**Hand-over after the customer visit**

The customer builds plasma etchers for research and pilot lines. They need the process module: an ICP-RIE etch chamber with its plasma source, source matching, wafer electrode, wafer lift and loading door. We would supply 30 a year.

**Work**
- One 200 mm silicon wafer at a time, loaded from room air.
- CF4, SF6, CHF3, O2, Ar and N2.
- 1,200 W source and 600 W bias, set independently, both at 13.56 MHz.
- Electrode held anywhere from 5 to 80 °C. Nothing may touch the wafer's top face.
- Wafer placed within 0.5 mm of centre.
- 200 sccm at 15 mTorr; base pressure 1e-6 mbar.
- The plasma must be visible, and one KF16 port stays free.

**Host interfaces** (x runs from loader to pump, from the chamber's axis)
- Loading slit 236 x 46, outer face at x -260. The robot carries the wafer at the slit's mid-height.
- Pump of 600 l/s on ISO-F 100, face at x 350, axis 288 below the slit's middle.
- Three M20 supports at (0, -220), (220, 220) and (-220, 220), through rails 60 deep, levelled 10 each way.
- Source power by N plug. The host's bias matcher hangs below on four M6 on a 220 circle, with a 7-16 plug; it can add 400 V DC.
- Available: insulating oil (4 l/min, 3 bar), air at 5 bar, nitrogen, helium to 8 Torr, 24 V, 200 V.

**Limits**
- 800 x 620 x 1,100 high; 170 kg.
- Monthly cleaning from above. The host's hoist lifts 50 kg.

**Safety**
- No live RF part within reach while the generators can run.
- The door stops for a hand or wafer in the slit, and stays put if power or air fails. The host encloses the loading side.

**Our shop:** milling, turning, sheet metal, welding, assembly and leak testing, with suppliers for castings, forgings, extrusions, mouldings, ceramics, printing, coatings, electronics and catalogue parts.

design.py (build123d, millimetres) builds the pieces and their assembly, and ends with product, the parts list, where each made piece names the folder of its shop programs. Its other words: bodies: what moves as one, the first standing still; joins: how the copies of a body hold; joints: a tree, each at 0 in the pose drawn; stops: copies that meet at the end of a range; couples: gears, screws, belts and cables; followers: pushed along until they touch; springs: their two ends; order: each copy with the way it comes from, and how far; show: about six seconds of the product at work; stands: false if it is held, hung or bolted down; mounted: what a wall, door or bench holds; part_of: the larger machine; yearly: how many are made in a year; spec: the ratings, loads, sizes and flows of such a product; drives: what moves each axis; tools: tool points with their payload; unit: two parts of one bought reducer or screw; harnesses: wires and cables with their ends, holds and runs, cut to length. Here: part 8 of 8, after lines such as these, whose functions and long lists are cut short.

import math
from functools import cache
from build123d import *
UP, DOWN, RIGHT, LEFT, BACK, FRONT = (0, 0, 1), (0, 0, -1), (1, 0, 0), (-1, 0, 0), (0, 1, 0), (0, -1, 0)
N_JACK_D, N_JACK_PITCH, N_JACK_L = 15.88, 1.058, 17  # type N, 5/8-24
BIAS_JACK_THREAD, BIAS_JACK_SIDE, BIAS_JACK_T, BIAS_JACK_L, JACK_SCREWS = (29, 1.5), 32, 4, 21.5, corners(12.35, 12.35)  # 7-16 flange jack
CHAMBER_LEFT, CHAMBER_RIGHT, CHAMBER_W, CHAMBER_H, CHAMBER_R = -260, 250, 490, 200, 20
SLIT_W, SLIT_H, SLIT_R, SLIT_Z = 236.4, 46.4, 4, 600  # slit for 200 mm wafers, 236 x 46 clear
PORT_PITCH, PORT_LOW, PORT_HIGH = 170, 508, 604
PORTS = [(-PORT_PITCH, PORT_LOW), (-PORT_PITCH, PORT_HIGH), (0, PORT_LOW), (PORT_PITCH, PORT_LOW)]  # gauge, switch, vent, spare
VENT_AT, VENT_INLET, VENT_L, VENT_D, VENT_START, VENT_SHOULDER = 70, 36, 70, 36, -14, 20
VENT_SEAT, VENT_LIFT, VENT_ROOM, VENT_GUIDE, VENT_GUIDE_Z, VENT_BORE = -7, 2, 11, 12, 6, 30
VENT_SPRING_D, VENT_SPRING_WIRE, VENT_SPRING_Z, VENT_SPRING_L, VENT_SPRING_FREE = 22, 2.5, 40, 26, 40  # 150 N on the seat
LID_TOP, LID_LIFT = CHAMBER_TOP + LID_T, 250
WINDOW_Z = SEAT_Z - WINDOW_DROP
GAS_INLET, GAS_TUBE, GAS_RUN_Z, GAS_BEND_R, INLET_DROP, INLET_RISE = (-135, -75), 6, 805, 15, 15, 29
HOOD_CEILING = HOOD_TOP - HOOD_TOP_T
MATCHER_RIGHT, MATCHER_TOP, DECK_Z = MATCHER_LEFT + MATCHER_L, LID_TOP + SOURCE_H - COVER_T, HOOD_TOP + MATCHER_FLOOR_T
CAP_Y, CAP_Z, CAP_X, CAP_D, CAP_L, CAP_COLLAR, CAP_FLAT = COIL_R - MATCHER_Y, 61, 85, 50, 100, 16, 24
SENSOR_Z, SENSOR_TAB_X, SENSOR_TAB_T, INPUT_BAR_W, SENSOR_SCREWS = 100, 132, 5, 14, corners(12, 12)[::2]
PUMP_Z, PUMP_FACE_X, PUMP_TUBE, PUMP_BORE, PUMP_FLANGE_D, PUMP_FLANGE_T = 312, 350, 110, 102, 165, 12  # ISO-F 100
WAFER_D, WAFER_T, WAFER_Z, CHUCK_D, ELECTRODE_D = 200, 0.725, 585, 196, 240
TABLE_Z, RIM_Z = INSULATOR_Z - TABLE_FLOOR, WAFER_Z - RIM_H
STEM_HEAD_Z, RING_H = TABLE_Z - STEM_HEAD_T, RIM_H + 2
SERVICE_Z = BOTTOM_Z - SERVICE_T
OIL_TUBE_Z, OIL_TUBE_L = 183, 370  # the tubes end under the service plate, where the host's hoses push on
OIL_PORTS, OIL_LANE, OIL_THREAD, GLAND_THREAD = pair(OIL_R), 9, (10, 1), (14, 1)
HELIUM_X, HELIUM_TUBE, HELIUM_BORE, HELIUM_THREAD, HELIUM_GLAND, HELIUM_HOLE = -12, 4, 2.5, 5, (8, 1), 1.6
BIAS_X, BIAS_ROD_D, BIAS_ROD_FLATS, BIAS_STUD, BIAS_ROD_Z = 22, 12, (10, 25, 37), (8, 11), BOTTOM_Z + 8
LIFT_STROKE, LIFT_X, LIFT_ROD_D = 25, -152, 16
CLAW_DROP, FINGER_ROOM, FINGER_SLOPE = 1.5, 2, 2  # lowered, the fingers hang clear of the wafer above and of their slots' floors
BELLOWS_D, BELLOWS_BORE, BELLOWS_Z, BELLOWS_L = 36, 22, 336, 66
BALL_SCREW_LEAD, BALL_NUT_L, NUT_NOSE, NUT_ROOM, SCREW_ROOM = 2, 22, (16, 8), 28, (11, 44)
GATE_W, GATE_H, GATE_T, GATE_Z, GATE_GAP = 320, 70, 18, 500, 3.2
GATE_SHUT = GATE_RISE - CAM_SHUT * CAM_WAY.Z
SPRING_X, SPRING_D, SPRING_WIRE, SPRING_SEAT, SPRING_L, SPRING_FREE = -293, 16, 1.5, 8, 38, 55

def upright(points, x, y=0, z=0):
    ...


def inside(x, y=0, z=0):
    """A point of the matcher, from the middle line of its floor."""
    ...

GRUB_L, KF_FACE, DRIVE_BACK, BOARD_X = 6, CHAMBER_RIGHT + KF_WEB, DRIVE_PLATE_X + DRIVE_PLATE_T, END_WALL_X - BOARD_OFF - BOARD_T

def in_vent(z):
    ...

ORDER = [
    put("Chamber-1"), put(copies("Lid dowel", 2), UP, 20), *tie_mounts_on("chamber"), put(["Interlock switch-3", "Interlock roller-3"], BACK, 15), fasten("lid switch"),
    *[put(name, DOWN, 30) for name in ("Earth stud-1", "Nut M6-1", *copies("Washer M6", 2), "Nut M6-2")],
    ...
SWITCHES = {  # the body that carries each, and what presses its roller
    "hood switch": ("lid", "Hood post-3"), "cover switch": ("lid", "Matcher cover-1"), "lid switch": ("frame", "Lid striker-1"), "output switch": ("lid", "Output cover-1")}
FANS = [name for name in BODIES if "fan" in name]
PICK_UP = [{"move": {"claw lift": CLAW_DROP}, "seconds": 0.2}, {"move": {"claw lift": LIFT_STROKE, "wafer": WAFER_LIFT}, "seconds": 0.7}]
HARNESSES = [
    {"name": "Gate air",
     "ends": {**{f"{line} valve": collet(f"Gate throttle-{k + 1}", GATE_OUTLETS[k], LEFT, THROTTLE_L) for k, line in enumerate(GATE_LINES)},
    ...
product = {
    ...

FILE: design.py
    "couples": [
        {"follows": "lift screw", "drive": "claw lift", "ratio": -360 / BALL_SCREW_LEAD, "between": ["Ball screw-1", "Ball nut-1"], "unit": True},
        *[{"follows": f"{name} motor", "drive": name, "between": [f"Small pulley-{k}", f"Large pulley-{k}"], "belt": f"Belt-{k}"} for k, name in ((1, "load"), (2, "tune"))],
    ],
    "followers": [
        {"joint": "gate clamp", "between": ["Gate-1", "Stop roller-1"], "toward": -1},
        *[{"joint": name, "between": [f"Interlock roller-{k}", SWITCHES[name][1]], "toward": 1} for k, name in enumerate(SWITCHES, 1)],
    ],
    "springs": [
        {"copy": "Gate spring-1", "from": ["gate lift", (SPRING_X, 0, GATE_Z + SPRING_SEAT)], "to": ["gate clamp", (SPRING_X, 0, GATE_Z + SPRING_SEAT + SPRING_L)]},
        {"copy": "Vent spring-1", "from": ["vent valve", in_vent(VENT_SPRING_Z)], "to": ["frame", in_vent(VENT_SPRING_Z + VENT_SPRING_L)]},
        {"copy": "Bellows-1", "from": ["claw lift", (LIFT_X, 0, BELLOWS_Z)], "to": ["frame", (LIFT_X, 0, BELLOWS_Z + BELLOWS_L)]},
    ],
    "drives": [
        {"joint": "claw lift", "by": ["Lift motor case-1", "Lift motor shaft-1"], "rated": 450, "peak": 1300, "speed": 50, "brake": True},  # 0.16 N m on a lead of 2, at 90%
        {"joint": "gate lift", "by": ["Cylinder barrel-1", "Cylinder rod-1"], "rated": 1050, "peak": 1250, "speed": 100, "brake": True},  # two bores of 40 at 5 bar, pulling and pushing; the pilot check holds them
        {"joint": "vent valve", "by": ["Vent cylinder-1", "Vent plunger-1"], "rated": 260, "peak": 295, "speed": 20, "brake": False},  # 5 bar between 30 and 12, less the seals' friction
        *[{"joint": name, "by": [f"Stepper case-{k}", f"Stepper shaft-{k}"], "rated": 0.5, "peak": 0.6, "speed": 360, "brake": False} for k, name in ((1, "load"), (2, "tune"))],
        *[{"joint": f"hood fan {k}", "by": [f"Hood fan frame-{k}", f"Hood fan rotor-{k}"], "rated": 0.0015, "peak": 0.003, "speed": 52000, "brake": False} for k in range(1, 5)],
        {"joint": "matcher fan", "by": ["Matcher fan frame-1", "Matcher fan rotor-1"], "rated": 0.005, "peak": 0.01, "speed": 18000, "brake": False},
    ],
    "tools": [{"on": "Claw finger-1", "at": (0, 0, WAFER_Z), "payload_kg": 0.3}],  # a wafer on its carrier
    "harnesses": HARNESSES,
    "order": ORDER,
    "show": [
        *PICK_UP,
        {"move": {"claw lift": CLAW_DROP, "wafer": 0}, "seconds": 0.7},
        {"move": {"claw lift": 0}, "seconds": 0.2},
        {"move": {"gate lift": GATE_SHUT}, "seconds": 1.2},
        {"move": {"load": 540, "tune": -360, **{fan: 2160 for fan in FANS}}, "seconds": 1.6, "steady": True},
        {"move": {"vent valve": VENT_LIFT}, "seconds": 0.3},
        {"move": {"gate lift": 0, "vent valve": 0}, "seconds": 1},
        {"move": {"lid": LID_LIFT}, "seconds": 1},  # opened for service
        *PICK_UP,
    ],
    "spec": {
        "size": [707, 555, 992],
        "grams": 137000,
        "wafer": WAFER_D, "mbar": 1e-6, "bake_c": 80, "range_c": [5, 80], "volts": 24, "watts": 1800,  # the volts of the controls, and the RF watts of source and bias together
        "meets": ["CF4", "SF6", "CHF3", "O2 plasma", "Ar"],
        "vacuum": [f"{name}-1" for name in ("Chamber", "Lid plate", "Source base", "Window", "Gate", "Well top flange", "Well tube", "Well bottom flange", "Port tube", "Port flange",
                                            "Bottom plate", "Stem tube", "Stem head", "Table", "Insulator", "Electrode base", "Electrode top", "Bellows", "Bellows flange", "Lift rod",
                                            "Vent stub", "Vent body", "Vent plunger", "Switch stub", "Switch elbow", "Viewport pane")],
        "wetted": [f"{name}-1" for name in ("Gas inlet", "Gas line", "Gas nozzle", "Nozzle ferrule", "Nozzle cap", "Window", "Edge ring", "Electrode top", "Chamber", "Lid plate")],
        "flows": [
            {"of": "insulating oil", "bar": 3, "in": (*OIL_PORTS[0], OIL_TUBE_Z + 2), "out": (*OIL_PORTS[1], OIL_TUBE_Z + 2), "bore": 5},
            {"of": "process gas", "bar": 1, "in": (*GAS_INLET, HOOD_CEILING + INLET_RISE - 2), "out": (0, 0, WINDOW_Z - 15), "bore": 3.5},
            {"of": "helium", "bar": 0.01, "in": (HELIUM_X, 0, OIL_TUBE_Z + 2), "out": (HELIUM_X, 0, WAFER_Z - 2), "bore": 1.5},
            {"of": "nitrogen", "bar": 1, "in": in_vent(2 - VENT_INLET), "out": (KF_FACE + 5, 0, PORT_LOW), "open": {"vent valve": VENT_LIFT}, "shut": {"vent valve": 0}, "bore": 2},
        ],
        "mates": [
            ["Port flange-1", "ISO-F100 flange", (PUMP_FACE_X, 0, PUMP_Z), RIGHT],
            ["Chamber-1", "slit 200", (CHAMBER_LEFT, 0, SLIT_Z), LEFT],
            *[["Chamber-1", "KF16 port", at, RIGHT] for at in upright(PORTS, CHAMBER_RIGHT)],
            ["Electrode top-1", "wafer chuck 200", (0, 0, WAFER_Z), UP],
            ["Edge ring-1", "wafer pocket 200", (0, 0, RIM_Z + RING_H), UP],
            ["Gas inlet-1", "face seal 1/4 male", (*GAS_INLET, HOOD_CEILING + INLET_RISE), UP],
            ["Vent body-1", "face seal 1/4 male", in_vent(-VENT_INLET), BACK],
            ["Vent stub-1", "KF16 flange", (KF_FACE, *PORTS[2]), LEFT],
            ["Switch stub-1", "KF16 flange", (KF_FACE, *PORTS[1]), LEFT],
            ["RF sensor-1", "N jack", inside(MATCHER_RIGHT + N_JACK_L, -CAP_Y, SENSOR_Z), RIGHT],
            ["Bias jack-1", "7-16 jack", (BIAS_X, 0, SERVICE_Z - BIAS_JACK_L), DOWN],
        ],
    },
}
